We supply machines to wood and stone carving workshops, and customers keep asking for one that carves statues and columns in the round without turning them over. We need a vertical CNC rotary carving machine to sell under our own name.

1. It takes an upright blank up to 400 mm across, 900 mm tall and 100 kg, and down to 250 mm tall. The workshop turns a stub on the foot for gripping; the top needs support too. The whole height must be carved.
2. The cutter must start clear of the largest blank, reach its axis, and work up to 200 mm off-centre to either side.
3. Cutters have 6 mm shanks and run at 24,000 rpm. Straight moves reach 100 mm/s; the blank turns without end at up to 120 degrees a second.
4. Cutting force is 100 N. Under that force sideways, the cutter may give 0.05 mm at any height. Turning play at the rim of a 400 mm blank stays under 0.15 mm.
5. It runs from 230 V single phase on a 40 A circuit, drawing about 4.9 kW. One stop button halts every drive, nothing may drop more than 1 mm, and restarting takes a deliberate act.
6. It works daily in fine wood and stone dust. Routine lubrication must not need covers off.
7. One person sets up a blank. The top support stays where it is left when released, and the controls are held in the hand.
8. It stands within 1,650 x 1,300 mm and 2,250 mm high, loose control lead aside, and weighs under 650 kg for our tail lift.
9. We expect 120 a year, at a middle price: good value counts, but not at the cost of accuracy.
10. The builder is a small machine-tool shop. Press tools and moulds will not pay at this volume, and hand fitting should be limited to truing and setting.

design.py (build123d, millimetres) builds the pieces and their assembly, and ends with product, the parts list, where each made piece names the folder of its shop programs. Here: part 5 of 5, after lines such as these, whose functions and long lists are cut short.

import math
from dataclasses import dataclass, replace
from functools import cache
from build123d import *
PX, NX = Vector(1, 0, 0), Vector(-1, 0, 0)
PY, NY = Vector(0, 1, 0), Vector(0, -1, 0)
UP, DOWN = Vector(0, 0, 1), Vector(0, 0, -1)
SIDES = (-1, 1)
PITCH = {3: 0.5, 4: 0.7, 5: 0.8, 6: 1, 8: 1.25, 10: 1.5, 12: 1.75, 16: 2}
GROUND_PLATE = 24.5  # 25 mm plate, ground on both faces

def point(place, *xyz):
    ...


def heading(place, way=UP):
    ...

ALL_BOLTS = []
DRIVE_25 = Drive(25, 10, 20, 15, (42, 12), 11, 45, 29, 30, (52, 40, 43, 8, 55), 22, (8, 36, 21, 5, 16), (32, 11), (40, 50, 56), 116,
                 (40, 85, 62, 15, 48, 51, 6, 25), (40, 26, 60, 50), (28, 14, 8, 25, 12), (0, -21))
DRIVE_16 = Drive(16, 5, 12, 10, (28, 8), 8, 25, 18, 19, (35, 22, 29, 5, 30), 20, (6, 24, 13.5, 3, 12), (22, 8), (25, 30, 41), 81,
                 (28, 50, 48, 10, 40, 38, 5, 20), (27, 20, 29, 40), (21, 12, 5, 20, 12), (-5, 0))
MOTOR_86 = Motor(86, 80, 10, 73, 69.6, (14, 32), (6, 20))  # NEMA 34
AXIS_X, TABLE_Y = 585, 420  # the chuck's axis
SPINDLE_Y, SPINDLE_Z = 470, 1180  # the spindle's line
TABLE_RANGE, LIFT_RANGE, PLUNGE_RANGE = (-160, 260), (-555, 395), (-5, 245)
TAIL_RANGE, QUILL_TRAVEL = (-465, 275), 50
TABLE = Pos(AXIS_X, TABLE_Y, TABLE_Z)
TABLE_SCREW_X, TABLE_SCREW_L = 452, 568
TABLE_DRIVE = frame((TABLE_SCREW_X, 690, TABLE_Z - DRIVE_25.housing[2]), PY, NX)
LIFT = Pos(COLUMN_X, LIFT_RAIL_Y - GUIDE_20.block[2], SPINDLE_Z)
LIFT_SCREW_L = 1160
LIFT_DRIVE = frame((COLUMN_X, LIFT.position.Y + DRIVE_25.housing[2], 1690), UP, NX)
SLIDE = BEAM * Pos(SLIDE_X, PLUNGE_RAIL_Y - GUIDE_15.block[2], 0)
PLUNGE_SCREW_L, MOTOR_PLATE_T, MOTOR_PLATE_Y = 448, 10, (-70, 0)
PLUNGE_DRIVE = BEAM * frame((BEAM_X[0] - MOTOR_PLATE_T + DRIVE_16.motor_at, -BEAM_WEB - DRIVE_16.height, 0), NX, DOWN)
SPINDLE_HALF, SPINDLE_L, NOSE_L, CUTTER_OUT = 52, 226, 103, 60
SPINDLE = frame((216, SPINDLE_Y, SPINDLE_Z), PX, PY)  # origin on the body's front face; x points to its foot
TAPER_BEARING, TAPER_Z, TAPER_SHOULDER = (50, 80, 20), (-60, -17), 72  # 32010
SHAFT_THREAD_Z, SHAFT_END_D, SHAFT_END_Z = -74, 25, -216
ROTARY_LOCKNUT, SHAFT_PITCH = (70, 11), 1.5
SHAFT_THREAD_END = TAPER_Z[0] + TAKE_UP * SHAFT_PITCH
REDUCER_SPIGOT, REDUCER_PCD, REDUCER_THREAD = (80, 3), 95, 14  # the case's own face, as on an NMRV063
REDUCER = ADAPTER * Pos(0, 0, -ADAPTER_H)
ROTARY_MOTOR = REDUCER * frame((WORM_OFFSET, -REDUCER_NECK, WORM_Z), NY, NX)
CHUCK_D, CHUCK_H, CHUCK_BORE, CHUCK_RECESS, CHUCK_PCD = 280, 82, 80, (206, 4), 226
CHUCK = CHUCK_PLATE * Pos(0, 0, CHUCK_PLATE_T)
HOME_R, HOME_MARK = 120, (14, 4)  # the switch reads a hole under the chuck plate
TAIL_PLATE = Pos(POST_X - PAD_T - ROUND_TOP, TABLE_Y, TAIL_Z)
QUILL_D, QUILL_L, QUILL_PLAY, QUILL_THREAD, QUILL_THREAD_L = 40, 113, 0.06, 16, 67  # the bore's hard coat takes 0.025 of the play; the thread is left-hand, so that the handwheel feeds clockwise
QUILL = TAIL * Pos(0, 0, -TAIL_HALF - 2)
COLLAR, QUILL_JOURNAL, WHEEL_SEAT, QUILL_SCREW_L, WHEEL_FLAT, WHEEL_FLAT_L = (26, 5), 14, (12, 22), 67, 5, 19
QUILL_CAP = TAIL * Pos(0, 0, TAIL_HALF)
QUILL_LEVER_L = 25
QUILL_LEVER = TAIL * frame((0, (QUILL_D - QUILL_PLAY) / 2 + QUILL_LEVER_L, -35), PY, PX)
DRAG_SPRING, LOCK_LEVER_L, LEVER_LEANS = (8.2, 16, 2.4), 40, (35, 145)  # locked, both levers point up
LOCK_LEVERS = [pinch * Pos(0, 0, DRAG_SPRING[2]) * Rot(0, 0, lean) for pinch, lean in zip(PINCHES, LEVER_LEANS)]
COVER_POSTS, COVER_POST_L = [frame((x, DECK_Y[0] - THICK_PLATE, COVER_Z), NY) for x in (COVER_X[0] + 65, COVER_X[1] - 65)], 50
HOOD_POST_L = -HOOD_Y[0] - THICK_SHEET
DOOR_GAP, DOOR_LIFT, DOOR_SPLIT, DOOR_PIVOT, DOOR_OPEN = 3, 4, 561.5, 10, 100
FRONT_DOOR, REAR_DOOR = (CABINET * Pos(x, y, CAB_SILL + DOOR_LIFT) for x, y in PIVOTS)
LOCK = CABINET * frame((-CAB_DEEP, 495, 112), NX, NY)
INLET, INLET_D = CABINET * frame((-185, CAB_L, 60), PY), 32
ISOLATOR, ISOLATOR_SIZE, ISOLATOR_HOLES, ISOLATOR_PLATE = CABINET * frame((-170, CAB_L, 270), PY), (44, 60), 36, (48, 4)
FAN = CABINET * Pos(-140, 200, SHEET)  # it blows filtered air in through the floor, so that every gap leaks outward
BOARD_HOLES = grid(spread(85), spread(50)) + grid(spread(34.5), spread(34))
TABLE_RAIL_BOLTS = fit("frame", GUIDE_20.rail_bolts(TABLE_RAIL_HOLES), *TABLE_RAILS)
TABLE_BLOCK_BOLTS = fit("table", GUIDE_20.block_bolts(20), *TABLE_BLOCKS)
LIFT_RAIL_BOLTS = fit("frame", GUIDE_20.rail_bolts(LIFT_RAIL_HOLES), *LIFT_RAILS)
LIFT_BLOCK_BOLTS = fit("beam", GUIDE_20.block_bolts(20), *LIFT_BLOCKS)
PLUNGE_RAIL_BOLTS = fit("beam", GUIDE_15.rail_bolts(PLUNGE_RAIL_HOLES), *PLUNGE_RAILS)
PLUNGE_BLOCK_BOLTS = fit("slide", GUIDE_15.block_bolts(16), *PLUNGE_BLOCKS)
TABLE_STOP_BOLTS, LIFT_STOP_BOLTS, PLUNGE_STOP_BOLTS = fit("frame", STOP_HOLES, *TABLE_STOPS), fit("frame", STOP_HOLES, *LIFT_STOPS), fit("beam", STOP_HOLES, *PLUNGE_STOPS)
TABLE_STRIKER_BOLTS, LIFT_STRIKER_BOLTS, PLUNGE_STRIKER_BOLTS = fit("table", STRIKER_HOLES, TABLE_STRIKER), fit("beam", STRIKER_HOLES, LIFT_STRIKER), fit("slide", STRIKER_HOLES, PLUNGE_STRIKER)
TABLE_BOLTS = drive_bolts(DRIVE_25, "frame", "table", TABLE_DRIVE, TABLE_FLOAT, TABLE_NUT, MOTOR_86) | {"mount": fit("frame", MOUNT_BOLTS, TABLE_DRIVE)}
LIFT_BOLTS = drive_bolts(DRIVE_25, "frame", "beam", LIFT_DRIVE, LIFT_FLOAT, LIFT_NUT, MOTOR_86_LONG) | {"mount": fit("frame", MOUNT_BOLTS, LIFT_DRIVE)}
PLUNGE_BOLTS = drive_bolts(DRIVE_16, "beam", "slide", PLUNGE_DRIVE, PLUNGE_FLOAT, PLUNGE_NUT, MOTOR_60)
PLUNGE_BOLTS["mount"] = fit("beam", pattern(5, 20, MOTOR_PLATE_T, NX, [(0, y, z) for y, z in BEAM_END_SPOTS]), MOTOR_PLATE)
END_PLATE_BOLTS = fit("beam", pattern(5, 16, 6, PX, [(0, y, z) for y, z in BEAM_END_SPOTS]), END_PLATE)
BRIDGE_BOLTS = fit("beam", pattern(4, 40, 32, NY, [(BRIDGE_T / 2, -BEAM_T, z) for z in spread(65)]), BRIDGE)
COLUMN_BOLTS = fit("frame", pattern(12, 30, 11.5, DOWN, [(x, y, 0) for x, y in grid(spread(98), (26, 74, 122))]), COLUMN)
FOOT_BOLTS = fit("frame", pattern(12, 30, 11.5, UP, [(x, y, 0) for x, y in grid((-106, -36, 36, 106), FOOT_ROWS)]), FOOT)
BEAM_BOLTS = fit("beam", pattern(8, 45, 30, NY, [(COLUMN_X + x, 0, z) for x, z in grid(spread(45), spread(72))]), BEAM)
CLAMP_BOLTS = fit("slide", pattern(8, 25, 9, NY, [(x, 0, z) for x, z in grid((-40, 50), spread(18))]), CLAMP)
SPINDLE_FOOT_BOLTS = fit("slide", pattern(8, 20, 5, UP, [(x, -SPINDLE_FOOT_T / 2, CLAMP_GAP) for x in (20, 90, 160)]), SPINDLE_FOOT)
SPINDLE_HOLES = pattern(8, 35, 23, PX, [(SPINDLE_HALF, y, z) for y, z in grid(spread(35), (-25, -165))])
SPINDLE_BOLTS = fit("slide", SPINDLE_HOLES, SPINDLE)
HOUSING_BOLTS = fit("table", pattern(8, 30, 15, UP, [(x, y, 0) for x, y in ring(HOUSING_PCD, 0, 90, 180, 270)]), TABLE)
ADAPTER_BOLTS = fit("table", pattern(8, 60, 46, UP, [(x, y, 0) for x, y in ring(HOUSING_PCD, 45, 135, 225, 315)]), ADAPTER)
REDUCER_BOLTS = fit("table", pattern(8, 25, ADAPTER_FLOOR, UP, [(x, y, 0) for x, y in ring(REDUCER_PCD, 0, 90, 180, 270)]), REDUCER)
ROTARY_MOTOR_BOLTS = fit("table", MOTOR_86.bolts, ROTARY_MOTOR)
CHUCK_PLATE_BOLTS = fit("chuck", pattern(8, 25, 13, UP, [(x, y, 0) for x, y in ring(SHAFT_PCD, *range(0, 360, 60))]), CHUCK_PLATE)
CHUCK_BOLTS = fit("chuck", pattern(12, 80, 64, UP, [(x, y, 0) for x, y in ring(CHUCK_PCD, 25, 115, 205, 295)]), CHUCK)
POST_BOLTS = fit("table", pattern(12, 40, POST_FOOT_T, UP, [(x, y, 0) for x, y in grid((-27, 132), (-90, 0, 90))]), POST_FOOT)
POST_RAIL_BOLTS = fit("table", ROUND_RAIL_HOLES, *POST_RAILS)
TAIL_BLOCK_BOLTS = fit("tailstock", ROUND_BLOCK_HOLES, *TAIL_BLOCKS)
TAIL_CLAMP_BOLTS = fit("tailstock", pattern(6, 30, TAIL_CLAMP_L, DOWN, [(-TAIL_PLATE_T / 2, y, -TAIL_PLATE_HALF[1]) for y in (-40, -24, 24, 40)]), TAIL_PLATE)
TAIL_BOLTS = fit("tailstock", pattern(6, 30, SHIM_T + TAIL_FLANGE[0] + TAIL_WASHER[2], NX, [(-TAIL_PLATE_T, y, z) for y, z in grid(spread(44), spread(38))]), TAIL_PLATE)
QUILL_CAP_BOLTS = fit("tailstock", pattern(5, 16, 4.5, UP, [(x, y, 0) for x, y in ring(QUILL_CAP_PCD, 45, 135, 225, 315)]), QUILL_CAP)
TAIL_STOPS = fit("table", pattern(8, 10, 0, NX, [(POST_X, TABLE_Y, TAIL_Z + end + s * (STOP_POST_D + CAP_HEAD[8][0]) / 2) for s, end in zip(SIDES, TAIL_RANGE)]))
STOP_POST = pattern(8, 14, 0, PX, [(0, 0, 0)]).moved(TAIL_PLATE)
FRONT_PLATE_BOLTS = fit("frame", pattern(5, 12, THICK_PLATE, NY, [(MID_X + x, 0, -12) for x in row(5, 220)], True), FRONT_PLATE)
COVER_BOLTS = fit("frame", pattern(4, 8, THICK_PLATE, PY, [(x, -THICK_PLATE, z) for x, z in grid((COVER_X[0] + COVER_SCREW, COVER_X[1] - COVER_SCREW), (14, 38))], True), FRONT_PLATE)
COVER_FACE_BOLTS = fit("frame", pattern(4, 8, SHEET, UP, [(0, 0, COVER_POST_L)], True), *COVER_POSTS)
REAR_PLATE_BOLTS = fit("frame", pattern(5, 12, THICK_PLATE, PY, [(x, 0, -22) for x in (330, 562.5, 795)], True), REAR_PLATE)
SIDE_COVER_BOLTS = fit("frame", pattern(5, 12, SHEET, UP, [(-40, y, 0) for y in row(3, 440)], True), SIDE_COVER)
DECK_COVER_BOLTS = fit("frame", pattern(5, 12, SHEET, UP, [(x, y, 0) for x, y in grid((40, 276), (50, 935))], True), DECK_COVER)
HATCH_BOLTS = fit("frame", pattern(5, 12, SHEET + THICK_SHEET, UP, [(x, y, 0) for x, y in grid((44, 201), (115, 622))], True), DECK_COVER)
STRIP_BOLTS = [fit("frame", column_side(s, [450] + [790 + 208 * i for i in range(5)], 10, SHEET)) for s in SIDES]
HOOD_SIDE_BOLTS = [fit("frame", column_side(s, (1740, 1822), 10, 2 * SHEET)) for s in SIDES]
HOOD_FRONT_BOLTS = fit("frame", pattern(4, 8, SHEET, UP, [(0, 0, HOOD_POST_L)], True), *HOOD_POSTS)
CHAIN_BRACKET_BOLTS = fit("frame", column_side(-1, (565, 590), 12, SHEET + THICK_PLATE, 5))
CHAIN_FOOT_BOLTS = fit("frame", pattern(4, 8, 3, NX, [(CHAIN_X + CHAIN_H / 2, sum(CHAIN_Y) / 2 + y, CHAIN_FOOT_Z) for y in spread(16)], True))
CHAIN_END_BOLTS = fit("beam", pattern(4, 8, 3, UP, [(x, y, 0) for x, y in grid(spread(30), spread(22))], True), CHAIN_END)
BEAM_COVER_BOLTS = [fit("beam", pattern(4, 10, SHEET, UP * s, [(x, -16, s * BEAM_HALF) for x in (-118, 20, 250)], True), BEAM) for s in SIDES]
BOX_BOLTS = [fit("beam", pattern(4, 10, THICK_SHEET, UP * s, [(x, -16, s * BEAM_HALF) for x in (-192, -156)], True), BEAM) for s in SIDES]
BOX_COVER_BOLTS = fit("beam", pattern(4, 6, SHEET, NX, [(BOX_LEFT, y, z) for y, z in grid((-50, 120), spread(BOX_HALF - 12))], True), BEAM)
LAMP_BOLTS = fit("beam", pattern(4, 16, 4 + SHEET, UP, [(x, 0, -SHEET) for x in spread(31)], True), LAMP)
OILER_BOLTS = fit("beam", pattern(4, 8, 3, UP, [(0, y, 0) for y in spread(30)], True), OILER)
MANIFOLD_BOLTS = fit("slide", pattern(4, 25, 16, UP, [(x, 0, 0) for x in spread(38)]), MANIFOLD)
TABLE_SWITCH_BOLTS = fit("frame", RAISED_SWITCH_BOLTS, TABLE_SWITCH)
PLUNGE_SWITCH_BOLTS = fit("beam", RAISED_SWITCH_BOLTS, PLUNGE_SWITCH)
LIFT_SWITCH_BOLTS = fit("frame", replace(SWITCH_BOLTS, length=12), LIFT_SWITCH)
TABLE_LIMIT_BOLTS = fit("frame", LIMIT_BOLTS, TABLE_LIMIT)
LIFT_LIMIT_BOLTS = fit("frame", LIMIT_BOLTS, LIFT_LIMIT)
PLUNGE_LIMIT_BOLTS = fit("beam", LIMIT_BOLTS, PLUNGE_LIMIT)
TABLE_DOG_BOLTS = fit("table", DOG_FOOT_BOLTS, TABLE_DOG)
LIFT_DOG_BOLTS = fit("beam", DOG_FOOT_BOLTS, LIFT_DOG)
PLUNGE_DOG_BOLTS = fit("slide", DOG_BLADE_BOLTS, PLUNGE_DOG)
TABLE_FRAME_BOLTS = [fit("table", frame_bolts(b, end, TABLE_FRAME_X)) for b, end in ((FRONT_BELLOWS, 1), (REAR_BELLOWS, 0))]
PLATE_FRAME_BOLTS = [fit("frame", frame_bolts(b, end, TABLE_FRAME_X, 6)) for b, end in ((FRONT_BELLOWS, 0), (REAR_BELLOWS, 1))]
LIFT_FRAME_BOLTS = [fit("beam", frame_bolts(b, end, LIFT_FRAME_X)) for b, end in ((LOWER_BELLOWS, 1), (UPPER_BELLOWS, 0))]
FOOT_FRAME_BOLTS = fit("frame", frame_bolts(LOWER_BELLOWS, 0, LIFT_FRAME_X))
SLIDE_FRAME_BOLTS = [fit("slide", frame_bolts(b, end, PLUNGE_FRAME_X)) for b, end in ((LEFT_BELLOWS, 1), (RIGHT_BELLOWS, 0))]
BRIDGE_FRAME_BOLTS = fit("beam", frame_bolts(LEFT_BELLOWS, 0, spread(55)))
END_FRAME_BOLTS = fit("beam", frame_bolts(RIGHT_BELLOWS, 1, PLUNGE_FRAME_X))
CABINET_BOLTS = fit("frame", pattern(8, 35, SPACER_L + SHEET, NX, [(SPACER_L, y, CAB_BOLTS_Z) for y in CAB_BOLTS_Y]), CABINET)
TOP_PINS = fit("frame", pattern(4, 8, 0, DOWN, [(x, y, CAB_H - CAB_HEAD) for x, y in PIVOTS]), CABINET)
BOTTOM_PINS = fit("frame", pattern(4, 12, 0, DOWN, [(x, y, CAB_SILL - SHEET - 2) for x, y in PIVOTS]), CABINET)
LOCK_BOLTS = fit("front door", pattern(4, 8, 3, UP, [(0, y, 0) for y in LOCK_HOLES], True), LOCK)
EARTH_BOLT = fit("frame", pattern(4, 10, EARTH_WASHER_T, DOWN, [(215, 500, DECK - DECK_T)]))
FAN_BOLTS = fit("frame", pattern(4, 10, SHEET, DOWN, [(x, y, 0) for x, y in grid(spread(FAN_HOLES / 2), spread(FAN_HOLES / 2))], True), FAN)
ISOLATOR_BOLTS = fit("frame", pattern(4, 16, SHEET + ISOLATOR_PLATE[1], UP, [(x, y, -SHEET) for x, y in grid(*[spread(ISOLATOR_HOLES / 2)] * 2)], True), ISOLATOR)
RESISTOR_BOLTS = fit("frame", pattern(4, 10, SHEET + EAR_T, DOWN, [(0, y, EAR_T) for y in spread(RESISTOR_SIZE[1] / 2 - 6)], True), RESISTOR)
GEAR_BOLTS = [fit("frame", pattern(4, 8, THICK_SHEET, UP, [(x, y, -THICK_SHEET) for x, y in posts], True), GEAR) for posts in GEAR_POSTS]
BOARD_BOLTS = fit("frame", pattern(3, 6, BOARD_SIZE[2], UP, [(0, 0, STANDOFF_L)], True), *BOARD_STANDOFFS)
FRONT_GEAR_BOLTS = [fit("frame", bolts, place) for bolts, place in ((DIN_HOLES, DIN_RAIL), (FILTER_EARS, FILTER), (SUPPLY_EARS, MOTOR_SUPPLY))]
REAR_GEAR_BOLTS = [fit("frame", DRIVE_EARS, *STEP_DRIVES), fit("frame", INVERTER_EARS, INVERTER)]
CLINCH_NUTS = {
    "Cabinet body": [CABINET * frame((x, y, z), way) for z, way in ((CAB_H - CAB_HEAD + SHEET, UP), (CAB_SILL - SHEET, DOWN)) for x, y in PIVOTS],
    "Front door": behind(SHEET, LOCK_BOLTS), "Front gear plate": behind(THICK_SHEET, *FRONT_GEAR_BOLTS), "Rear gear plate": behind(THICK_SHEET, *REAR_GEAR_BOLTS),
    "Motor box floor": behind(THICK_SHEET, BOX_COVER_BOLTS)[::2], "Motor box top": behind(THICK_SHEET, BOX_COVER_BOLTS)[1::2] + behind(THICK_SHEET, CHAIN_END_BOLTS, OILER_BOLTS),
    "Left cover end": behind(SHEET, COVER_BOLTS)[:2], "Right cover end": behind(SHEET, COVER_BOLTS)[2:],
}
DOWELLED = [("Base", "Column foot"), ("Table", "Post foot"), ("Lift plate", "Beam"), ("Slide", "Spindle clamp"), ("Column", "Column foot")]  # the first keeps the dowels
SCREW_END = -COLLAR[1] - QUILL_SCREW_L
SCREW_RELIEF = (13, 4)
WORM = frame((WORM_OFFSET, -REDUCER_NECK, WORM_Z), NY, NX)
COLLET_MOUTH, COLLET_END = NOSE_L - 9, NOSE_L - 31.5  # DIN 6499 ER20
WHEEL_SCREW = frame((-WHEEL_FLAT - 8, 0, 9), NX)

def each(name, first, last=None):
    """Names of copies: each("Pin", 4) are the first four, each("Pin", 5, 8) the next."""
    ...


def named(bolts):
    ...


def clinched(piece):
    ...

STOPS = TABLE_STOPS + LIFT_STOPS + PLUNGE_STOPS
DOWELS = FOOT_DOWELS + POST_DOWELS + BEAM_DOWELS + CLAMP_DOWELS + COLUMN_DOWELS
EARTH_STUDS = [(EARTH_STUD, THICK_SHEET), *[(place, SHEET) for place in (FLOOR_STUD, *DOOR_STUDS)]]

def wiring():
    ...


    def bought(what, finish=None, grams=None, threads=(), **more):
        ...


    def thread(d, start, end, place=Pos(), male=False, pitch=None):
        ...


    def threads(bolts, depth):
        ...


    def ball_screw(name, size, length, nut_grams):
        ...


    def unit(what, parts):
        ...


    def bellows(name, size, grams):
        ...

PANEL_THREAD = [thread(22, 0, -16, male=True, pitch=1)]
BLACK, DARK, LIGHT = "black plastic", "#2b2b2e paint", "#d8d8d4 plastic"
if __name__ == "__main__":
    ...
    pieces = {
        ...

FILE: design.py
        **ball_screw("Table", DRIVE_25, TABLE_SCREW_L, 620), **ball_screw("Lift", DRIVE_25, LIFT_SCREW_L, 620), **ball_screw("Plunge", DRIVE_16, PLUNGE_SCREW_L, 200),
        **unit("sealed angular contact ball bearing 7004-2RZ 20 x 42 x 12, matched back to back, greased for life", {"Bearing 7004 inner": ("steel", 22), "Bearing 7004 outer": ("steel", 46)}),
        **unit("sealed angular contact ball bearing 7001-2RZ 12 x 28 x 8, matched back to back, greased for life", {"Bearing 7001 inner": ("steel", 7), "Bearing 7001 outer": ("steel", 14)}),
        **unit("taper roller bearing 32010 50 x 80 x 20", {"Bearing 32010 cone": ("steel", 130), "Bearing 32010 cup": ("steel", 240)}),
        **unit("BEARING 6004", {"Bearing 6004 inner": (), "Bearing 6004 outer": ()}), **unit("BEARING 6001", {"Bearing 6001 inner": (), "Bearing 6001 outer": ()}),
        "Circlip 20": bought("circlip DIN 471 20 x 1.2", "blackened steel", material="spring steel"), "Circlip 12": bought("circlip DIN 471 12 x 1", "blackened steel", material="spring steel"),
        "Locknut M20": bought("self-locking bearing locknut M20x1, 32 x 11", "blackened steel", 35, [thread(20, 0, DRIVE_25.locknut[1], pitch=1)]),
        "Locknut M12": bought("self-locking bearing locknut M12x1, 22 x 8", "blackened steel", 14, [thread(12, 0, DRIVE_16.locknut[1], pitch=1)]),
        "Locknut M50": bought("self-locking bearing locknut M50x1.5, 70 x 11", "blackened steel", 140, [thread(50, 0, ROTARY_LOCKNUT[1], pitch=SHAFT_PITCH)]),
        "Coupling 40": bought("clamp coupling 40 x 50, bores 15 and 14, 16 Nm", "aluminium", 150), "Coupling 25": bought("clamp coupling 25 x 30, bores 10 and 8, 5 Nm", "aluminium", 35),
        **unit("closed-loop stepper motor NEMA 34, 4.5 Nm 6 A, 1000-line encoder", {"Motor 86 stator": (DARK, 1750), "Motor 86 rotor": ("steel", 650), "Motor 86 encoder": (BLACK, 200)}),
        **unit("closed-loop stepper motor NEMA 34, 8 Nm 6 A, 1000-line encoder, 24 V spring brake 4 Nm",
               {"Lift motor stator": (DARK, 2700), "Lift motor rotor": ("steel", 1100), "Lift motor brake": ("blackened steel", 900), "Lift motor encoder": (BLACK, 200)}),
        **unit("closed-loop stepper motor NEMA 24, 3 Nm 5 A, 1000-line encoder", {"Plunge motor stator": (DARK, 1000), "Plunge motor rotor": ("steel", 330), "Plunge motor encoder": (BLACK, 90)}),
        **unit("low-backlash worm gearbox, NMRV063 frame, 40:1, dual-lead worm set to 2 arcmin, hollow shaft for a shrink disc",
               {"Reducer case": ("#2f5fa8 paint", 3700, threads(REDUCER_BOLTS.within(REDUCER), REDUCER_THREAD) + threads(MOTOR_86.bolts.moved(WORM), 13)),
                "Worm wheel": ("bronze", 1900), "Worm": ("steel", 600)}),
        "Shrink disc": bought("shrink disc clamp 30 x 60, 300 Nm on a 25 shaft", "blackened steel", 300),
        **unit("air-cooled spindle motor 3.2 kW 220 V 400 Hz 24000 rpm, ER20",
               {"Spindle body": ("aluminium", 5200, threads(SPINDLE_HOLES, 15)), "Spindle nose": ("blackened steel", 700), "Spindle cowl": (BLACK, 150),
                "Spindle terminal box": ("#3a3a3c plastic", 150), "Spindle rotor": ("steel", 2700, [thread(25, NOSE_L - 22, COLLET_MOUTH, male=True, pitch=1.5)])}),
        "Collet": bought("ER20 spring clamp collet, 6 mm", "steel"), "Collet nut": bought("ER20 collet nut M25x1.5", "blackened steel", threads=[thread(25, NOSE_L - 19, NOSE_L - 6, pitch=1.5)]),
        "Cutter": bought("tapered ball cutter 6 x 90, carbide", "steel"), "Motor plug": bought("keyed motor plug with latch and cord grip, 14 poles, 8 A", BLACK, 10),
        "Box grommet": bought("grommet 16", "black rubber", material="rubber"), "Cabinet grommet": bought("grommet 56", "black rubber", material="rubber"),
        "Base grommet": bought("grommet 40 for 8 mm wall", "black rubber", material="rubber"), "Edge trim": bought("rubber edge trim, grommet strip", "black rubber", material="rubber"),
        **unit("four-jaw self-centring scroll chuck 280", {"Chuck body": ("steel", 27000), "Chuck jaw": ("steel", 1300)}),
        **unit("revolving centre, stub Morse taper 2", {"Centre shank": ("steel", 190), "Centre point": ("steel", 30)}),
        "Lip seal": bought("shaft seal 60 x 85 x 8 NBR", "black rubber", 35, material="rubber NBR"), "Key": bought("parallel key DIN 6885 8 x 7 x 70", "steel", 30),
        "Handwheel": bought("handwheel 100 with handle, bore 12", "chrome", 190, [thread(5, 1, -7, WHEEL_SCREW)]),
        "Lock lever": bought("adjustable clamping lever M8 x 40, lift to re-index", BLACK, 70, [thread(8, 0, -LOCK_LEVER_L, male=True)]),
        "Quill lever": bought("adjustable clamping lever M8 x 25 with brass tip, lift to re-index", BLACK, 65, [thread(8, 0, -QUILL_LEVER_L, male=True)]),
        "Stop post": bought("steel spacer pillar M8 x 50", "zinc steel", 80, [thread(STOP_POST.d, 0, -STOP_POST.length, male=True)]),
        "Cover post": bought("steel spacer pillar M4 x 50", "zinc steel", 14, [thread(4, 0, -10, male=True), thread(4, COVER_POST_L, COVER_POST_L - 10)]),
        "Hood post": bought("steel spacer pillar M4 x 39", "zinc steel", 14, [thread(4, 0, -10, male=True), thread(4, HOOD_POST_L, HOOD_POST_L - 10)]),
        **bellows("Front bellows", "525 x 560", 900), **bellows("Rear bellows", "525 x 580", 900), **bellows("Lower bellows", "244 x 1080", 550),
        **bellows("Upper bellows", "244 x 1130", 600), **bellows("Left bellows", "166 x 300", 130), **bellows("Right bellows", "166 x 310", 130),
        "Drag chain": bought("cable drag chain 30 x 52, R92, 32 links with end brackets", BLACK, 1500, material="PA6"),
        "Conduit gland": bought("conduit gland M25", BLACK, 18, [thread(25, 0, -8, male=True, pitch=1.5)]), "Conduit nut": bought("gland nut M25x1.5", BLACK, 4, [thread(25, 0, 5, pitch=1.5)]),
        "Work lamp": bought("gooseneck machine lamp 24 V 5 W", BLACK, 650),
        "Home switch": bought("inductive proximity switch PSN17-8DN2U, senses 8 above it, 24 V NPN, normally closed", "#e6c020 plastic", 45),
        "Limit switch": bought("flush inductive proximity switch 28 x 16 x 10, senses 2, 24 V NPN, normally closed", "#e6c020 plastic", 30),
        "Rotary home switch": bought("inductive proximity switch M12 24 V NPN", "brass", 30, [thread(12, 0, -45, male=True, pitch=1)]),
        "Switch nut": bought("switch nut M12x1", "brass", 4, [thread(12, 0, 4, pitch=1)]),
        "Oil pump": bought("hand oil pump 20 cc", "brass", 150), "Oil manifold": bought("oil manifold, five metering outlets", "brass", 170),
        "Dust filter": bought("dust filter 150 x 150 on a frame of magnet strip", BLACK, 25),
        **unit("cabinet cam lock with key and swing handle", {"Door lock case": (BLACK, 110), "Door lock handle": (BLACK, 70)}),
        "DIN rail": bought("DIN rail 35 x 7.5 x 220", "zinc steel", 75),
        "Breaker": bought("two-pole circuit breaker C40 230 V", LIGHT, 220), "Contactor": bought("contactor 40 A with 24 V coil and holding contact", LIGHT, 380),
        "Control supply": bought("DIN rail power supply 230 V to 24 V 2.5 A", "#3d8fb8 plastic", 330), "Terminal block": bought("DIN rail terminal strip 41 A", "#8c8c8c plastic", 110),
        "Mains filter": bought("mains filter 250 V 40 A", "zinc steel", 350), "Motor supply": bought("switching power supply 230 V to 60 V 13 A", "aluminium", 1200),
        "Step drive": bought("closed-loop stepper drive 30 to 100 V 8 A", DARK, 580), "Inverter": bought("spindle inverter 4 kW 230 V 400 Hz 17 A with its own fan, brake chopper and fault relay", "#4a4c50 plastic", 1900),
        "Braking resistor": bought("aluminium-cased braking resistor 100 W 75 ohm with thermal cut-out", "aluminium", 250),
        **unit("rotary isolator switch, two poles, 40 A, with padlock handle",
               {"Isolator switch": (LIGHT, 160, threads(ISOLATOR_BOLTS.within(ISOLATOR), 13)), "Isolator handle": ("#d0202c plastic", 40)}),
        "Fan": bought("fan 120 x 25, 24 V 4 W", BLACK, 160, threads(FAN_BOLTS.within(FAN), 25)),
        "Stop button": bought("emergency stop button 22 mm, normally closed, 24 V 5 A", "#d0202c plastic", 45, PANEL_THREAD),
        "Start button": bought("push button 22 mm, normally open, 24 V 5 A", "#1c7a4c plastic", 30, PANEL_THREAD),
        "Run lamp": bought("pilot lamp 22 mm 24 V", LIGHT, 20, PANEL_THREAD),
        "Mains inlet": bought("panel power inlet, three poles, 250 V 50 A", "zinc steel", 110, [thread(INLET_D, 0, -16, male=True, pitch=1.5)]),
        "Inlet nut": bought("panel nut M32x1.5", "zinc steel", 15, [thread(INLET_D, 0, 5, pitch=1.5)]),
        "Panel nut": bought("panel nut M22x1", BLACK, 4, [thread(22, 0, 5, pitch=1)]),
        "Pendant": bought("handheld four-axis DSP controller 24 V", BLACK, 450),
    }
    pieces["Rotary shaft"]["threads"] = [thread(TAPER_BEARING[0], SHAFT_THREAD_Z, SHAFT_THREAD_END, male=True, pitch=SHAFT_PITCH)]
    pieces["Table"]["threads"] = [thread(12, 0, GROUND_PLATE, Pos(HOME_R, 0), pitch=1)]
    pieces["Quill"]["threads"] = [thread(QUILL_THREAD, QUILL_L, QUILL_L - QUILL_THREAD_L) | {"left": True}]
    pieces["Quill screw"]["threads"] = [thread(QUILL_THREAD, SCREW_END, -COLLAR[1] - SCREW_RELIEF[1], male=True) | {"left": True}]

    # ------------------------------------------------------------ bodies and joints
    def one(*names):
        return [f"{name}-1" for name in names]

    def screw_parts(k):
        return [f"{('Table', 'Lift')[k - 1]} ball screw-1", *each("Bearing 7004 inner", 2 * k - 1, 2 * k), *(f"{n}-{k}" for n in ("Bearing 6004 inner", "Circlip 20", "Locknut M20", "Coupling 40"))]

    def earth_parts(k):
        return [f"Earth {part}-{k}" for part in ("stud", "washer", "nut")]

    bodies = {
        "frame": ["Base-1"],
        "table": one("Table", "Table ball nut", "Nut housing 25", "Rotary housing", "Lip seal", "Reducer case", "Rotary home switch", "Switch nut", "Post foot", "Post tube", "Post cap", "Switch dog",
                     "Front bellows", "Rear bellows", "Striker", "Reducer adapter") + each("Grease nipple", 5)
        + each("Guide block 20", 4) + each("Bearing 32010 cup", 2) + each("Gusset", 2) + each("Rail pad", 2) + each("Post rail", 2) + each("Dowel", 3, 4) + ["Motor 86 stator-2", "Motor 86 encoder-2", "Motor plug-2"],
        "table screw": screw_parts(1) + ["Motor 86 rotor-1"],
        "chuck": one("Rotary shaft", "Locknut M50", "Key", "Worm wheel", "Shrink disc", "Chuck plate", "Chuck body") + each("Bearing 32010 cone", 2) + each("Chuck jaw", 4),
        "worm": ["Worm-1", "Motor 86 rotor-2"],
        "beam": one("Lift plate", "Lift ball nut", "Beam", "Beam end plate", "Bellows bridge", "Plunge motor plate", "Fixed support 12", "Bearing cap 12", "Floating support 12", "Bearing 6001 outer",
                    "Plunge motor stator", "Plunge motor encoder", "Upper beam cover", "Lower beam cover", "Motor box top", "Motor box floor", "Motor box cover",
                    "Conduit gland", "Conduit nut", "Box grommet", "Work lamp", "Oil pump", "Left bellows", "Right bellows", "End plug") + each("Grease nipple", 6, 10)
        + each("Guide block 20", 5, 8) + each("Plunge rail", 2) + each("Bearing 7001 outer", 2) + each("Stop block", 5, 6) + each("Buffer", 5, 6) + each("Dowel", 5, 6)
        + ["Nut housing 25-2", "Striker-2", "Home switch-3", "Limit switch-3", "Switch dog-2", "Motor plug-4"] + clinched("Motor box floor") + clinched("Motor box top"),
        "lift screw": screw_parts(2) + ["Lift motor rotor-1"],
        "slide": one("Slide", "Plunge ball nut", "Nut housing 16", "Spindle clamp", "Spindle foot", "Spindle body", "Spindle nose", "Spindle cowl", "Spindle terminal box", "Oil manifold")
        + each("Guide block 15", 4) + each("Dowel", 7, 8) + ["Switch dog-3", "Striker-3"],
        "plunge screw": one("Plunge ball screw", "Bearing 6001 inner", "Circlip 12", "Locknut M12", "Coupling 25", "Plunge motor rotor") + each("Bearing 7001 inner", 2),
        "spindle": one("Spindle rotor", "Collet", "Collet nut", "Cutter"),
        "tailstock": one("Tailstock plate", "Tailstock body", "Tailstock shim", "Stop post", "Quill cap", "Dog screw")
        + each("Tailstock bushing", 4) + each("Tailstock washer", 4) + each("Tailstock clamp", 2) + each("Drag spring", 2),
        "lock lever": one("Lock lever"), "rear lock lever": ["Lock lever-2"], "quill lever": one("Quill lever"),
        "quill": one("Quill", "Centre shank"), "centre": one("Centre point"), "handwheel": one("Handwheel", "Handwheel screw", "Quill screw"),
        "front door": one("Front door", "Door lock case") + clinched("Front door") + earth_parts(3), "door lock": one("Door lock handle"), "rear door": one("Rear door") + earth_parts(4),
    }
    for bolts in ALL_BOLTS:
        bodies[bolts.body] += named(bolts)

    def joint(name, kind, on, moves, place, axis=None, **more):
        return {"name": name, "type": kind, "on": on, "moves": moves, "at": place.position, "axis": axis or heading(place), **more}

    joints = [
        joint("table", "slide", "frame", "table", TABLE, PY, range=TABLE_RANGE),
        joint("rotary", "hinge", "table", "chuck", TABLE),
        joint("lift", "slide", "frame", "beam", LIFT, range=LIFT_RANGE),
        joint("plunge", "slide", "beam", "slide", SLIDE, PX, range=PLUNGE_RANGE),
        joint("spindle", "hinge", "slide", "spindle", SPINDLE),
        joint("table motor", "hinge", "frame", "table screw", TABLE_DRIVE),
        joint("rotary motor", "hinge", "table", "worm", ROTARY_MOTOR),
        joint("lift motor", "hinge", "frame", "lift screw", LIFT_DRIVE),
        joint("plunge motor", "hinge", "beam", "plunge screw", PLUNGE_DRIVE),
        joint("tailstock", "slide", "table", "tailstock", TAIL_PLATE, range=TAIL_RANGE, after={"tailstock lock": 90, "rear tailstock lock": 90}, holds_by=["Tailstock clamp-1", "Post rail-1"]),
        joint("tailstock lock", "screw", "tailstock", "lock lever", LOCK_LEVERS[0], pitch=PITCH[8], range=(0, 90)),  # a quarter turn eases it onto the drag spring; turned on, it comes out
        joint("rear tailstock lock", "screw", "tailstock", "rear lock lever", LOCK_LEVERS[1], pitch=PITCH[8], range=(0, 90)),
        joint("quill lock", "screw", "tailstock", "quill lever", QUILL_LEVER, pitch=PITCH[8], range=(0, 90)),
        joint("handwheel", "hinge", "tailstock", "handwheel", QUILL_CAP, DOWN, range=(0, 360 * QUILL_TRAVEL / PITCH[QUILL_THREAD]), after={"quill lock": 90}),
        joint("quill", "slide", "tailstock", "quill", QUILL, DOWN, range=(0, QUILL_TRAVEL), holds_by=["Quill lever-1", "Quill-1"]),
        joint("centre", "hinge", "quill", "centre", QUILL),
        joint("door lock", "hinge", "front door", "door lock", LOCK, PX, range=(0, 90)),
        joint("front door", "hinge", "frame", "front door", FRONT_DOOR, range=(0, DOOR_OPEN), after={"door lock": 90}, holds_by="hand"),
        joint("rear door", "hinge", "frame", "rear door", REAR_DOOR, DOWN, range=(0, DOOR_OPEN), after={"door lock": 90, "front door": 90}, holds_by="hand"),
    ]
    stops = [{"joint": name, "at": end, "between": pair} for name, ends, pairs in (
        ("table", TABLE_RANGE, [["Striker-1", buffer] for buffer in each("Buffer", 1, 2)]),
        ("lift", LIFT_RANGE, [["Striker-2", buffer] for buffer in each("Buffer", 3, 4)]),
        ("plunge", PLUNGE_RANGE, [["Striker-3", buffer] for buffer in each("Buffer", 5, 6)]),
        ("tailstock", TAIL_RANGE, [["Stop post-1", head] for head in named(TAIL_STOPS)]),
        ("quill", (0, QUILL_TRAVEL), [one("Centre shank", "Quill screw"), one("Quill", "Dog screw")]),
    ) for end, pair in zip(ends, pairs)]

    def screw_couple(name, size, way):
        return {"follows": f"{name.lower()} motor", "drive": name.lower(), "ratio": way * 360 / size.lead, "between": one(f"{name} ball screw", f"{name} ball nut"), "unit": True}

    couples = [
        screw_couple("Table", DRIVE_25, -1), screw_couple("Lift", DRIVE_25, -1), screw_couple("Plunge", DRIVE_16, 1),
        {"follows": "rotary motor", "drive": "rotary", "ratio": 40, "between": one("Worm", "Worm wheel"), "unit": True},
        {"follows": "quill", "drive": "handwheel", "ratio": PITCH[QUILL_THREAD] / 360, "between": one("Quill", "Quill screw"), "left": True},
    ]
    # peak: holding torque through a screw at 90% or the worm at 60%; rated: what the motor keeps at full speed
    drives = [
        {"joint": "table", "by": ["Motor 86 stator-1", "Motor 86 rotor-1"], "rated": 1400, "peak": 2500, "speed": 100},
        {"joint": "rotary", "by": ["Motor 86 stator-2", "Motor 86 rotor-2"], "rated": 55, "peak": 105, "speed": 120},
        {"joint": "lift", "by": one("Lift motor stator", "Lift motor rotor"), "rated": 2200, "peak": 4500, "speed": 100, "brake": True},
        {"joint": "plunge", "by": one("Plunge motor stator", "Plunge motor rotor"), "rated": 1300, "peak": 3300, "speed": 100},
        {"joint": "spindle", "by": one("Spindle body", "Spindle rotor"), "rated": 1.27, "peak": 1.9, "speed": 24000 * 6},
    ]

    def joined(kind, first, *others):
        return [[first, other, kind] for other in others]

    def paired(kind, firsts, seconds):
        return [[a, b, kind] for a, b in zip(firsts, seconds)]

    joins = [
        # MIG fillets on the post; TIG corner seams, ground flush, on the sheet
        *joined("weld", "Post tube-1", "Post foot-1", "Post cap-1", *each("Gusset", 2), *each("Rail pad", 2)), *joined("weld", "Post foot-1", *each("Gusset", 2)),
        *joined("weld", "Hood-1", "Hood front-1", "Hood back-1"), *joined("weld", "Front cover-1", *one("Left cover end", "Right cover end")), *joined("weld", "Motor box top-1", "Motor box floor-1"),
        *joined("weld", "Cabinet body-1", "Cabinet front end-1", "Cabinet rear end-1", "Mullion-1", *each("Cabinet spacer", 4)),
        *[join for piece in CLINCH_NUTS for join in joined("press", f"{piece}-1", *clinched(piece))],
        *joined("press", "Cabinet body-1", *each("Gear standoff", 8)), *joined("press", "Front gear plate-1", *each("Board standoff", len(BOARD_HOLES))),
        *paired("press", one("Front gear plate", "Cabinet body", "Front door", "Rear door"), each("Earth stud", 4)),
        *paired("press", each("Dowel", len(DOWELS)), [f"{name}-1" for name, _ in DOWELLED for _ in SIDES]),
        *joined("press", "Table ball screw-1", "Bearing 6004 inner-1"), *joined("press", "Lift ball screw-1", "Bearing 6004 inner-2"), *joined("press", "Plunge ball screw-1", "Bearing 6001 inner-1"),
        *joined("clamp", "Coupling 40-1", "Table ball screw-1", "Motor 86 rotor-1"), *joined("clamp", "Coupling 40-2", "Lift ball screw-1", "Lift motor rotor-1"),
        *joined("clamp", "Coupling 25-1", "Plunge ball screw-1", "Plunge motor rotor-1"), *joined("clamp", "Collet-1", "Cutter-1"),
        *joined("clamp", "Shrink disc-1", "Worm wheel-1"), *joined("snap", "End plug-1", "Beam end plate-1"),
        *paired("press", each("Motor plug", 4), each("Motor 86 encoder", 2) + one("Lift motor encoder", "Plunge motor encoder")),  # plugged in and latched
        *joined("press", "Rotary housing-1", "Lip seal-1", *each("Bearing 32010 cup", 2)), *joined("press", "Rotary shaft-1", "Bearing 32010 cone-2"),
        *joined("press", "Quill-1", "Centre shank-1"),  # a self-holding taper
        *joined("snap", "DIN rail-1", *one("Breaker", "Contactor", "Control supply", "Terminal block")), *joined("rests", "Pendant-1", "Cabinet body-1"),
        *joined("magnet", "Dust filter-1", "Cabinet body-1"),
    ]

    # ------------------------------------------------------------ order of assembly
    def put(copies, way=UP, travel=150):
        return {"put": [copies] if isinstance(copies, str) else copies, "from": way, "travel": travel}

    def along(copies, *moves):
        return {"put": [copies] if isinstance(copies, str) else copies, "path": moves}

    def tighten(*patterns):
        return [put(named(bolts), heading(bolts.spots[0]), bolts.length + 25) for bolts in patterns]

    def group(name, *steps):
        return {"group": name, "steps": steps}

    def bearing(name, k, rings=("inner", "outer")):
        return [f"Bearing {name} {part}-{k}" for part in rings]

    def screw_drive(name, size, k, place, bolts, way):
        """Builds a ball screw into its supports, and seats these. The locknut is set before the cap covers it."""
        out, back, j = heading(place), -heading(place), size.journal
        pair, far = ("7004", "6004") if size is DRIVE_25 else ("7001", "6001")
        return [group(f"{name} drive",
                      put(f"Fixed support {j}-{k}"), put(bearing(pair, 2 * k - 1), out, 60), put(bearing(pair, 2 * k), out, 60),
                      group(f"{name} screw", put(one(f"{name} ball screw", f"{name} ball nut")), put(f"Nut housing {size.d}-{k}", back, 800), *tighten(bolts["nut"]),
                            put(bearing(far, k), back, 40), {"put": [f"Circlip {j}-{k}"], "in_place": "opened"}, put(f"Floating support {j}-{k}", back, 50)),
                      put(f"@{name} screw", back, 100), put(f"Locknut M{j}-{k}", out, 60), put(f"Bearing cap {j}-{k}", out, 70), *tighten(bolts["cap"]), put(f"Coupling {size.coupling[0]}-{k}", out, 60)),
                put(f"@{name} drive", way, 200), *tighten(bolts["fixed"], bolts["floating"])]

    def motor_on(name, place, bolts, mount, motor, plug, *moves):
        """The motor comes on its mount to the seated screw; the coupling centres it before the mount is tightened."""
        return [group(f"{name} motor", put(mount), put(motor, heading(place), 60), *tighten(bolts["motor"]), put(plug, heading(place, PX), 30)),
                along(f"@{name} motor", *moves), *tighten(bolts["mount"])]

    def end_stops(first, bolts):
        """Two stop blocks, each with its buffer screwed in beforehand."""
        steps = [(group(f"stop {k}", put(f"Stop block-{k}"), put(f"Buffer-{k}", heading(STOPS[k - 1], NX), 30)), put(f"@stop {k}", heading(STOPS[k - 1]), 60)) for k in (first, first + 1)]
        return [*steps[0], *steps[1], *tighten(bolts)]

    def earthing(k, aside):
        """The stud is pressed in from the far side; washer and nut come over its tip."""
        stud, washer, nut = earth_parts(k)
        out = heading(EARTH_STUDS[k - 1][0])
        return [put(stud, -out, 30), along(washer, out * 20, aside), along(nut, out * 20, aside)]

    def with_nuts(piece, way, *more):
        return group(piece.lower(), put(f"{piece}-1"), put(clinched(piece), way, 30), *more)

    def hang(door, k):
        return [along(f"@{door}", DOWN * 3.5, NX * 60), put(f"Pivot washer-{k}", NX, 40), put(f"Pivot nut-{k}", NX, 40)]

    order = [
        group("cabinet",
              put("Cabinet body-1"), put(each("Gear standoff", 8), PX, 40), along(each("Clinch nut", 2), UP * 8, PX * 60), along(each("Clinch nut", 3, 4), DOWN * 6, PX * 60), *earthing(2, NY * 650),
              put(each("Cabinet spacer", 4), PX, 40), along("Mullion-1", PX * 20, NY * 620), put("Cabinet front end-1", NY, 80), put("Cabinet rear end-1", PY, 80),
              put(one("Cabinet grommet", "Edge trim"), PX, 30), put(each("Cabinet buffer", 2), PX, 40), along(each("Buffer nut", 2), NX * 30, UP * 100, NX * 260),
              along("Fan-1", UP * 30, NX * 260), *tighten(FAN_BOLTS), along("Braking resistor-1", NY * 60, NX * 300), *tighten(RESISTOR_BOLTS), along(each("Resistor nut", 2), NY * 60, NX * 300),
              along("Isolator switch-1", NY * 60, DOWN * 60, NX * 150), put("Isolator handle-1", PY, 40), *tighten(ISOLATOR_BOLTS)),
        # base and table
        put("Base-1"), along("Base grommet-1", PX * 60, UP * 200), put("Earth washer-5", DOWN, 400), *tighten(EARTH_BOLT), put(each("Levelling nut", 4)), put(each("Levelling screw", 4)),
        put(each("Table rail", 2)), *tighten(TABLE_RAIL_BOLTS),
        along(["Guide block 20-2", "Guide block 20-4"], PY * 360, UP * 80), along(["Guide block 20-1", "Guide block 20-3"], NY * 260, UP * 80),
        *end_stops(1, TABLE_STOP_BOLTS), put("Limit switch-1"), *tighten(TABLE_LIMIT_BOLTS),
        *screw_drive("Table", DRIVE_25, 1, TABLE_DRIVE, TABLE_BOLTS, UP),
        *motor_on("Table", TABLE_DRIVE, TABLE_BOLTS, "Motor mount-1", one("Motor 86 stator", "Motor 86 rotor", "Motor 86 encoder"), "Motor plug-1", PY * 24, UP * 200),
        put("Side cover-1", PX, 250), *tighten(SIDE_COVER_BOLTS),
        group("rotary table",
              put("Rotary housing-1"), put(bearing("32010", 2, ("cone", "cup"))), put("Lip seal-1"), put("Rotary shaft-1", UP, 260), put(bearing("32010", 1, ("cone", "cup")), DOWN, 200),
              put("Locknut M50-1", DOWN, 200), put("Key-1", NY, 40),
              group("reducer", put(one("Reducer case", "Worm wheel", "Worm")), put("Reducer adapter-1", UP, 60), *tighten(REDUCER_BOLTS)),
              put("@reducer", DOWN, 180), *tighten(ADAPTER_BOLTS), put("Shrink disc-1", DOWN, 40),
              put(["Motor 86 stator-2", "Motor 86 rotor-2", "Motor 86 encoder-2"], NY, 60), *tighten(ROTARY_MOTOR_BOLTS), put("Motor plug-2", NX, 30), put("Table-1"), *tighten(HOUSING_BOLTS),
              put("Rotary home switch-1", UP, 80), along("Switch nut-1", DOWN * 25, PX * 120), put(each("Dowel", 3, 4), UP, 40),
              put("Striker-1", DOWN, 60), *tighten(TABLE_STRIKER_BOLTS), put(each("Grease nipple", 5), UP, 30)),
        put("@rotary table", UP, 260), *tighten(TABLE_BLOCK_BOLTS, TABLE_BOLTS["housing"]),
        put("Chuck plate-1"), *tighten(CHUCK_PLATE_BOLTS), put(["Chuck body-1", *each("Chuck jaw", 4)]), *tighten(CHUCK_BOLTS),
        put("Front bellows-1"), put("Rear bellows-1"), *tighten(*TABLE_FRAME_BOLTS),
        put("Front plate-1", NY), put("Rear plate-1", PY), *tighten(FRONT_PLATE_BOLTS, REAR_PLATE_BOLTS, *PLATE_FRAME_BOLTS), put(each("Cover post", 2), NY, 60),
        put("Deck cover-1"), put("Hatch-1"), *tighten(DECK_COVER_BOLTS, HATCH_BOLTS),
        put("Home switch-1"), put("Switch dog-1", NX, 100), *tighten(TABLE_SWITCH_BOLTS, TABLE_DOG_BOLTS),
        # column
        put(each("Dowel", 2), UP, 60), group("column", put("Column-1"), put(each("Dowel", 9, 10), DOWN, 40), put("Column foot-1", DOWN), *tighten(COLUMN_BOLTS)), put("@column", UP, 100), *tighten(FOOT_BOLTS),
        put(each("Lift rail", 2), NY, 100), *tighten(LIFT_RAIL_BOLTS),
        along(["Guide block 20-5", "Guide block 20-7"], UP * 600, NY * 80), along(["Guide block 20-6", "Guide block 20-8"], UP * 510, NY * 80),
        *end_stops(3, LIFT_STOP_BOLTS), put("Limit switch-2", NY, 60), *tighten(LIFT_LIMIT_BOLTS),
        *screw_drive("Lift", DRIVE_25, 2, LIFT_DRIVE, LIFT_BOLTS, NY),
        *motor_on("Lift", LIFT_DRIVE, LIFT_BOLTS, "Motor mount-2", one("Lift motor stator", "Lift motor rotor", "Lift motor brake", "Lift motor encoder"), "Motor plug-3", UP * 120),
        group("lift plate", put("Lift plate-1"), put("Striker-2", PY, 40), *tighten(LIFT_STRIKER_BOLTS), put(each("Grease nipple", 6, 10)[::2], DOWN, 30), put(each("Grease nipple", 6, 10)[1::2], UP, 30)),
        put("@lift plate", NY, 80), *tighten(LIFT_BLOCK_BOLTS, LIFT_BOLTS["housing"]), put(each("Dowel", 5, 6), NY, 40),
        put("Lower bellows-1", NY, 80), put("Upper bellows-1", NY, 80), *tighten(*LIFT_FRAME_BOLTS, FOOT_FRAME_BOLTS), put(each("Hood post", 2), NY, 60),
        put("Left strip-1", NX, 60), put("Right strip-1", PX, 30), *tighten(*STRIP_BOLTS),
        # beam and spindle
        group("beam",
              put("Beam-1"), put(each("Plunge rail", 2), NY, 60), *tighten(PLUNGE_RAIL_BOLTS),
              put(["Guide block 15-1", "Guide block 15-2"], PX, 460), put(["Guide block 15-3", "Guide block 15-4"], PX, 400), *end_stops(5, PLUNGE_STOP_BOLTS),
              put("Limit switch-3", NY, 60), *tighten(PLUNGE_LIMIT_BOLTS),
              *screw_drive("Plunge", DRIVE_16, 1, PLUNGE_DRIVE, PLUNGE_BOLTS, NY),
              *motor_on("Plunge", PLUNGE_DRIVE, PLUNGE_BOLTS, "Plunge motor plate-1", one("Plunge motor stator", "Plunge motor rotor", "Plunge motor encoder"), "Motor plug-4", NX * 60),
              put("Bellows bridge-1", NY, 60), put("Beam end plate-1", PX, 60), *tighten(BRIDGE_BOLTS, END_PLATE_BOLTS), put("End plug-1", PX, 30),
              group("slide", put("Slide-1"), put("Striker-3", PY, 40), *tighten(PLUNGE_STRIKER_BOLTS)),
              put("@slide", NY, 60), *tighten(PLUNGE_BLOCK_BOLTS, PLUNGE_BOLTS["housing"]), put(each("Dowel", 7, 8), NY, 40),
              put("Switch dog-2", PY, 60), *tighten(LIFT_DOG_BOLTS)),
        put("@beam", NY, 150), *tighten(BEAM_BOLTS),
        put("Left bellows-1", NY, 60), put("Right bellows-1", NY, 60), *tighten(*SLIDE_FRAME_BOLTS, BRIDGE_FRAME_BOLTS, END_FRAME_BOLTS),
        put("Spindle clamp-1", NY, 80), *tighten(CLAMP_BOLTS),
        group("spindle", put(one("Spindle body", "Spindle nose", "Spindle cowl", "Spindle terminal box", "Spindle rotor")), put("Spindle foot-1", PY, 60), *tighten(SPINDLE_BOLTS)),
        put("@spindle", NY, 100), *tighten(SPINDLE_FOOT_BOLTS), put("Collet-1", PX, 60), put("Collet nut-1", PX, 60), put("Cutter-1", PX, 60),
        put("Oil manifold-1", UP, 60), *tighten(MANIFOLD_BOLTS),
        put("Upper beam cover-1", UP, 60), put("Lower beam cover-1", DOWN, 60), *tighten(*BEAM_COVER_BOLTS),
        put("Home switch-3", UP, 60), *tighten(PLUNGE_SWITCH_BOLTS), put("Switch dog-3", UP, 90), *tighten(PLUNGE_DOG_BOLTS), put("Work lamp-1", UP, 60), *tighten(LAMP_BOLTS),
        group("motor box top", put("Motor box top-1"), along(clinched("Motor box top")[:2], PX * 12, DOWN * 200), put(clinched("Motor box top")[2:], DOWN, 200)),
        group("motor box", put("Motor box floor-1"), along(clinched("Motor box floor"), PX * 12, UP * 200), put("@motor box top", UP, 200)),
        put("@motor box", NX, 260), *tighten(*BOX_BOLTS), put("Box grommet-1", UP, 30), put("Conduit gland-1", UP, 60), along("Conduit nut-1", DOWN * 25, NX * 120), put("Oil pump-1", UP, 60), *tighten(OILER_BOLTS),
        put("Motor box cover-1", NX, 260), *tighten(BOX_COVER_BOLTS),
        put("Chain bracket-1", NX, 60), *tighten(CHAIN_BRACKET_BOLTS), put("Home switch-2", NX, 60), *tighten(LIFT_SWITCH_BOLTS),
        put("Drag chain-1", PY, 200), *tighten(CHAIN_FOOT_BOLTS, CHAIN_END_BOLTS),
        group("hood", put("Hood-1"), put("Hood front-1", NY, 40), put("Hood back-1", PY, 40)), put("@hood", UP, 340), *tighten(*HOOD_SIDE_BOLTS, HOOD_FRONT_BOLTS),
        # post and tailstock
        group("post", put("Post tube-1"), put("Post foot-1", DOWN, 40), put("Post cap-1", UP, 40), put(each("Gusset", 2), PX, 100), put(each("Rail pad", 2), NX, 40)),
        put("@post", UP, 100), *tighten(POST_BOLTS), put(each("Post rail", 2), NX, 60), *tighten(POST_RAIL_BOLTS),
        group("tailstock",
              put("Tailstock plate-1"), put("Stop post-1", PX, 40), put(each("Tailstock bushing", 4), PX, 40), *tighten(TAIL_BLOCK_BOLTS),
              put(each("Tailstock clamp", 2), DOWN, 40), *tighten(TAIL_CLAMP_BOLTS), put("Drag spring-1", NY, 30), put("Lock lever-1", NY, 60),
              put("Drag spring-2", PY, 30), put("Lock lever-2", PY, 60),
              group("quill", put("Tailstock body-1"), put("Quill-1", DOWN, 140), put("Dog screw-1", NY, 40), put("Quill screw-1", UP, 100), put("Quill cap-1", UP, 60), *tighten(QUILL_CAP_BOLTS),
                    put("Handwheel-1", UP, 60), put("Handwheel screw-1", NX, 60), put(one("Centre shank", "Centre point"), DOWN, 60)),
              put("Tailstock shim-1", NX, 40), put("@quill", NX, 60), along(each("Tailstock washer", 2), NX * 10, NY * 80), along(each("Tailstock washer", 3, 4), NX * 10, PY * 80),
              *tighten(TAIL_BOLTS), put("Quill lever-1", PY, 60)),
        put("@tailstock", UP, 480), *tighten(TAIL_STOPS),
        with_nuts("Left cover end", NY), with_nuts("Right cover end", NY),
        group("front cover", put("Front cover-1"), put("@left cover end", NX, 100), put("@right cover end", PX, 100)), put("@front cover", NY, 80), *tighten(COVER_BOLTS, COVER_FACE_BOLTS),
        # cabinet
        put("@cabinet", NX, 100), *tighten(CABINET_BOLTS),
        with_nuts("Front gear plate", PX, put(each("Board standoff", len(BOARD_HOLES)), PX, 30), *earthing(1, NX * 10),
                  put(one("DIN rail", "Mains filter", "Motor supply"), NX, 40), *tighten(*FRONT_GEAR_BOLTS), put(one("Breaker", "Contactor", "Control supply", "Terminal block"), NX, 40),
                  put("Interface board-1", NX, 150), *tighten(BOARD_BOLTS)),
        put("@front gear plate", NX, 300), *tighten(GEAR_BOLTS[0]),
        put("Mains inlet-1", PY, 60), along("Inlet nut-1", NY * 90, NX * 120),
        with_nuts("Rear gear plate", PX, put([*each("Step drive", 4), "Inverter-1"], NX, 40), *tighten(*REAR_GEAR_BOLTS)), put("@rear gear plate", NX, 300), *tighten(GEAR_BOLTS[1]),
        put(one("Stop button", "Run lamp", "Start button"), UP, 60), along(each("Panel nut", 3), DOWN * 50, NX * 120),
        put("Pendant gland-1", DOWN, 40), along("Gland nut-1", UP * 40, NX * 120), along(named(TOP_PINS), DOWN * 20, NX * 60),
        group("rear door", put("Rear door-1"), *earthing(4, PX * 30)), *hang("rear door", 2),
        with_nuts("Front door", PX, *earthing(3, PX * 30)), *hang("front door", 1), *tighten(BOTTOM_PINS),
        put(one("Door lock case", "Door lock handle"), NX, 60) | {"turn": {"at": LOCK.position, "axis": PX, "angle": 90}}, *tighten(LOCK_BOLTS),
        put("Dust filter-1", DOWN, 30), put("Pendant-1", UP, 60),
    ]

    show = [
        {"move": {"table": SPINDLE_Y - TABLE_Y, "lift": -480, "spindle": 1440}, "seconds": 1.5},
        {"move": {"plunge": 130, "spindle": 2880}, "seconds": 0.8},
        {"move": {"lift": -200, "plunge": 170, "rotary": 200, "table": 130, "spindle": 5040}, "seconds": 1.3, "steady": True},
        {"move": {"lift": 40, "plunge": 110, "rotary": 360, "table": -40, "spindle": 7200}, "seconds": 1.3, "steady": True},
        {"move": {"plunge": 0, "lift": 0, "table": 0, "spindle": 8640}, "seconds": 1.1},
    ]

    product = {
        "name": "Vertical CNC rotary carving machine", "yearly": 120,
        "pieces": pieces, "bodies": bodies, "joins": joins, "joints": joints, "stops": stops, "couples": couples, "drives": drives,
        "tools": [{"on": "Chuck body-1", "at": point(CHUCK, 0, 0, CHUCK_H), "payload_kg": 100},
                  {"on": "Cutter-1", "at": point(SPINDLE, 0, 0, NOSE_L + CUTTER_OUT), "payload_kg": 10}],
        "slings": [["Front bellows-1", "frame", "table"], ["Rear bellows-1", "frame", "table"], ["Lower bellows-1", "frame", "beam"], ["Upper bellows-1", "frame", "beam"],
                   ["Left bellows-1", "beam", "slide"], ["Right bellows-1", "beam", "slide"],
                   ["Drag chain-1", "frame", "beam"]],  # the chain is 32 pinned links that roll between its two ends
        "cables": wiring(), "order": order, "show": show, "tolerances": {"together": DOWELLED},
        "carries": [{"on": ["Chuck body-1"], "newtons": 1000}],
        "spec": {"grams": 500000, "volts": 230, "watts": 4900},
    }
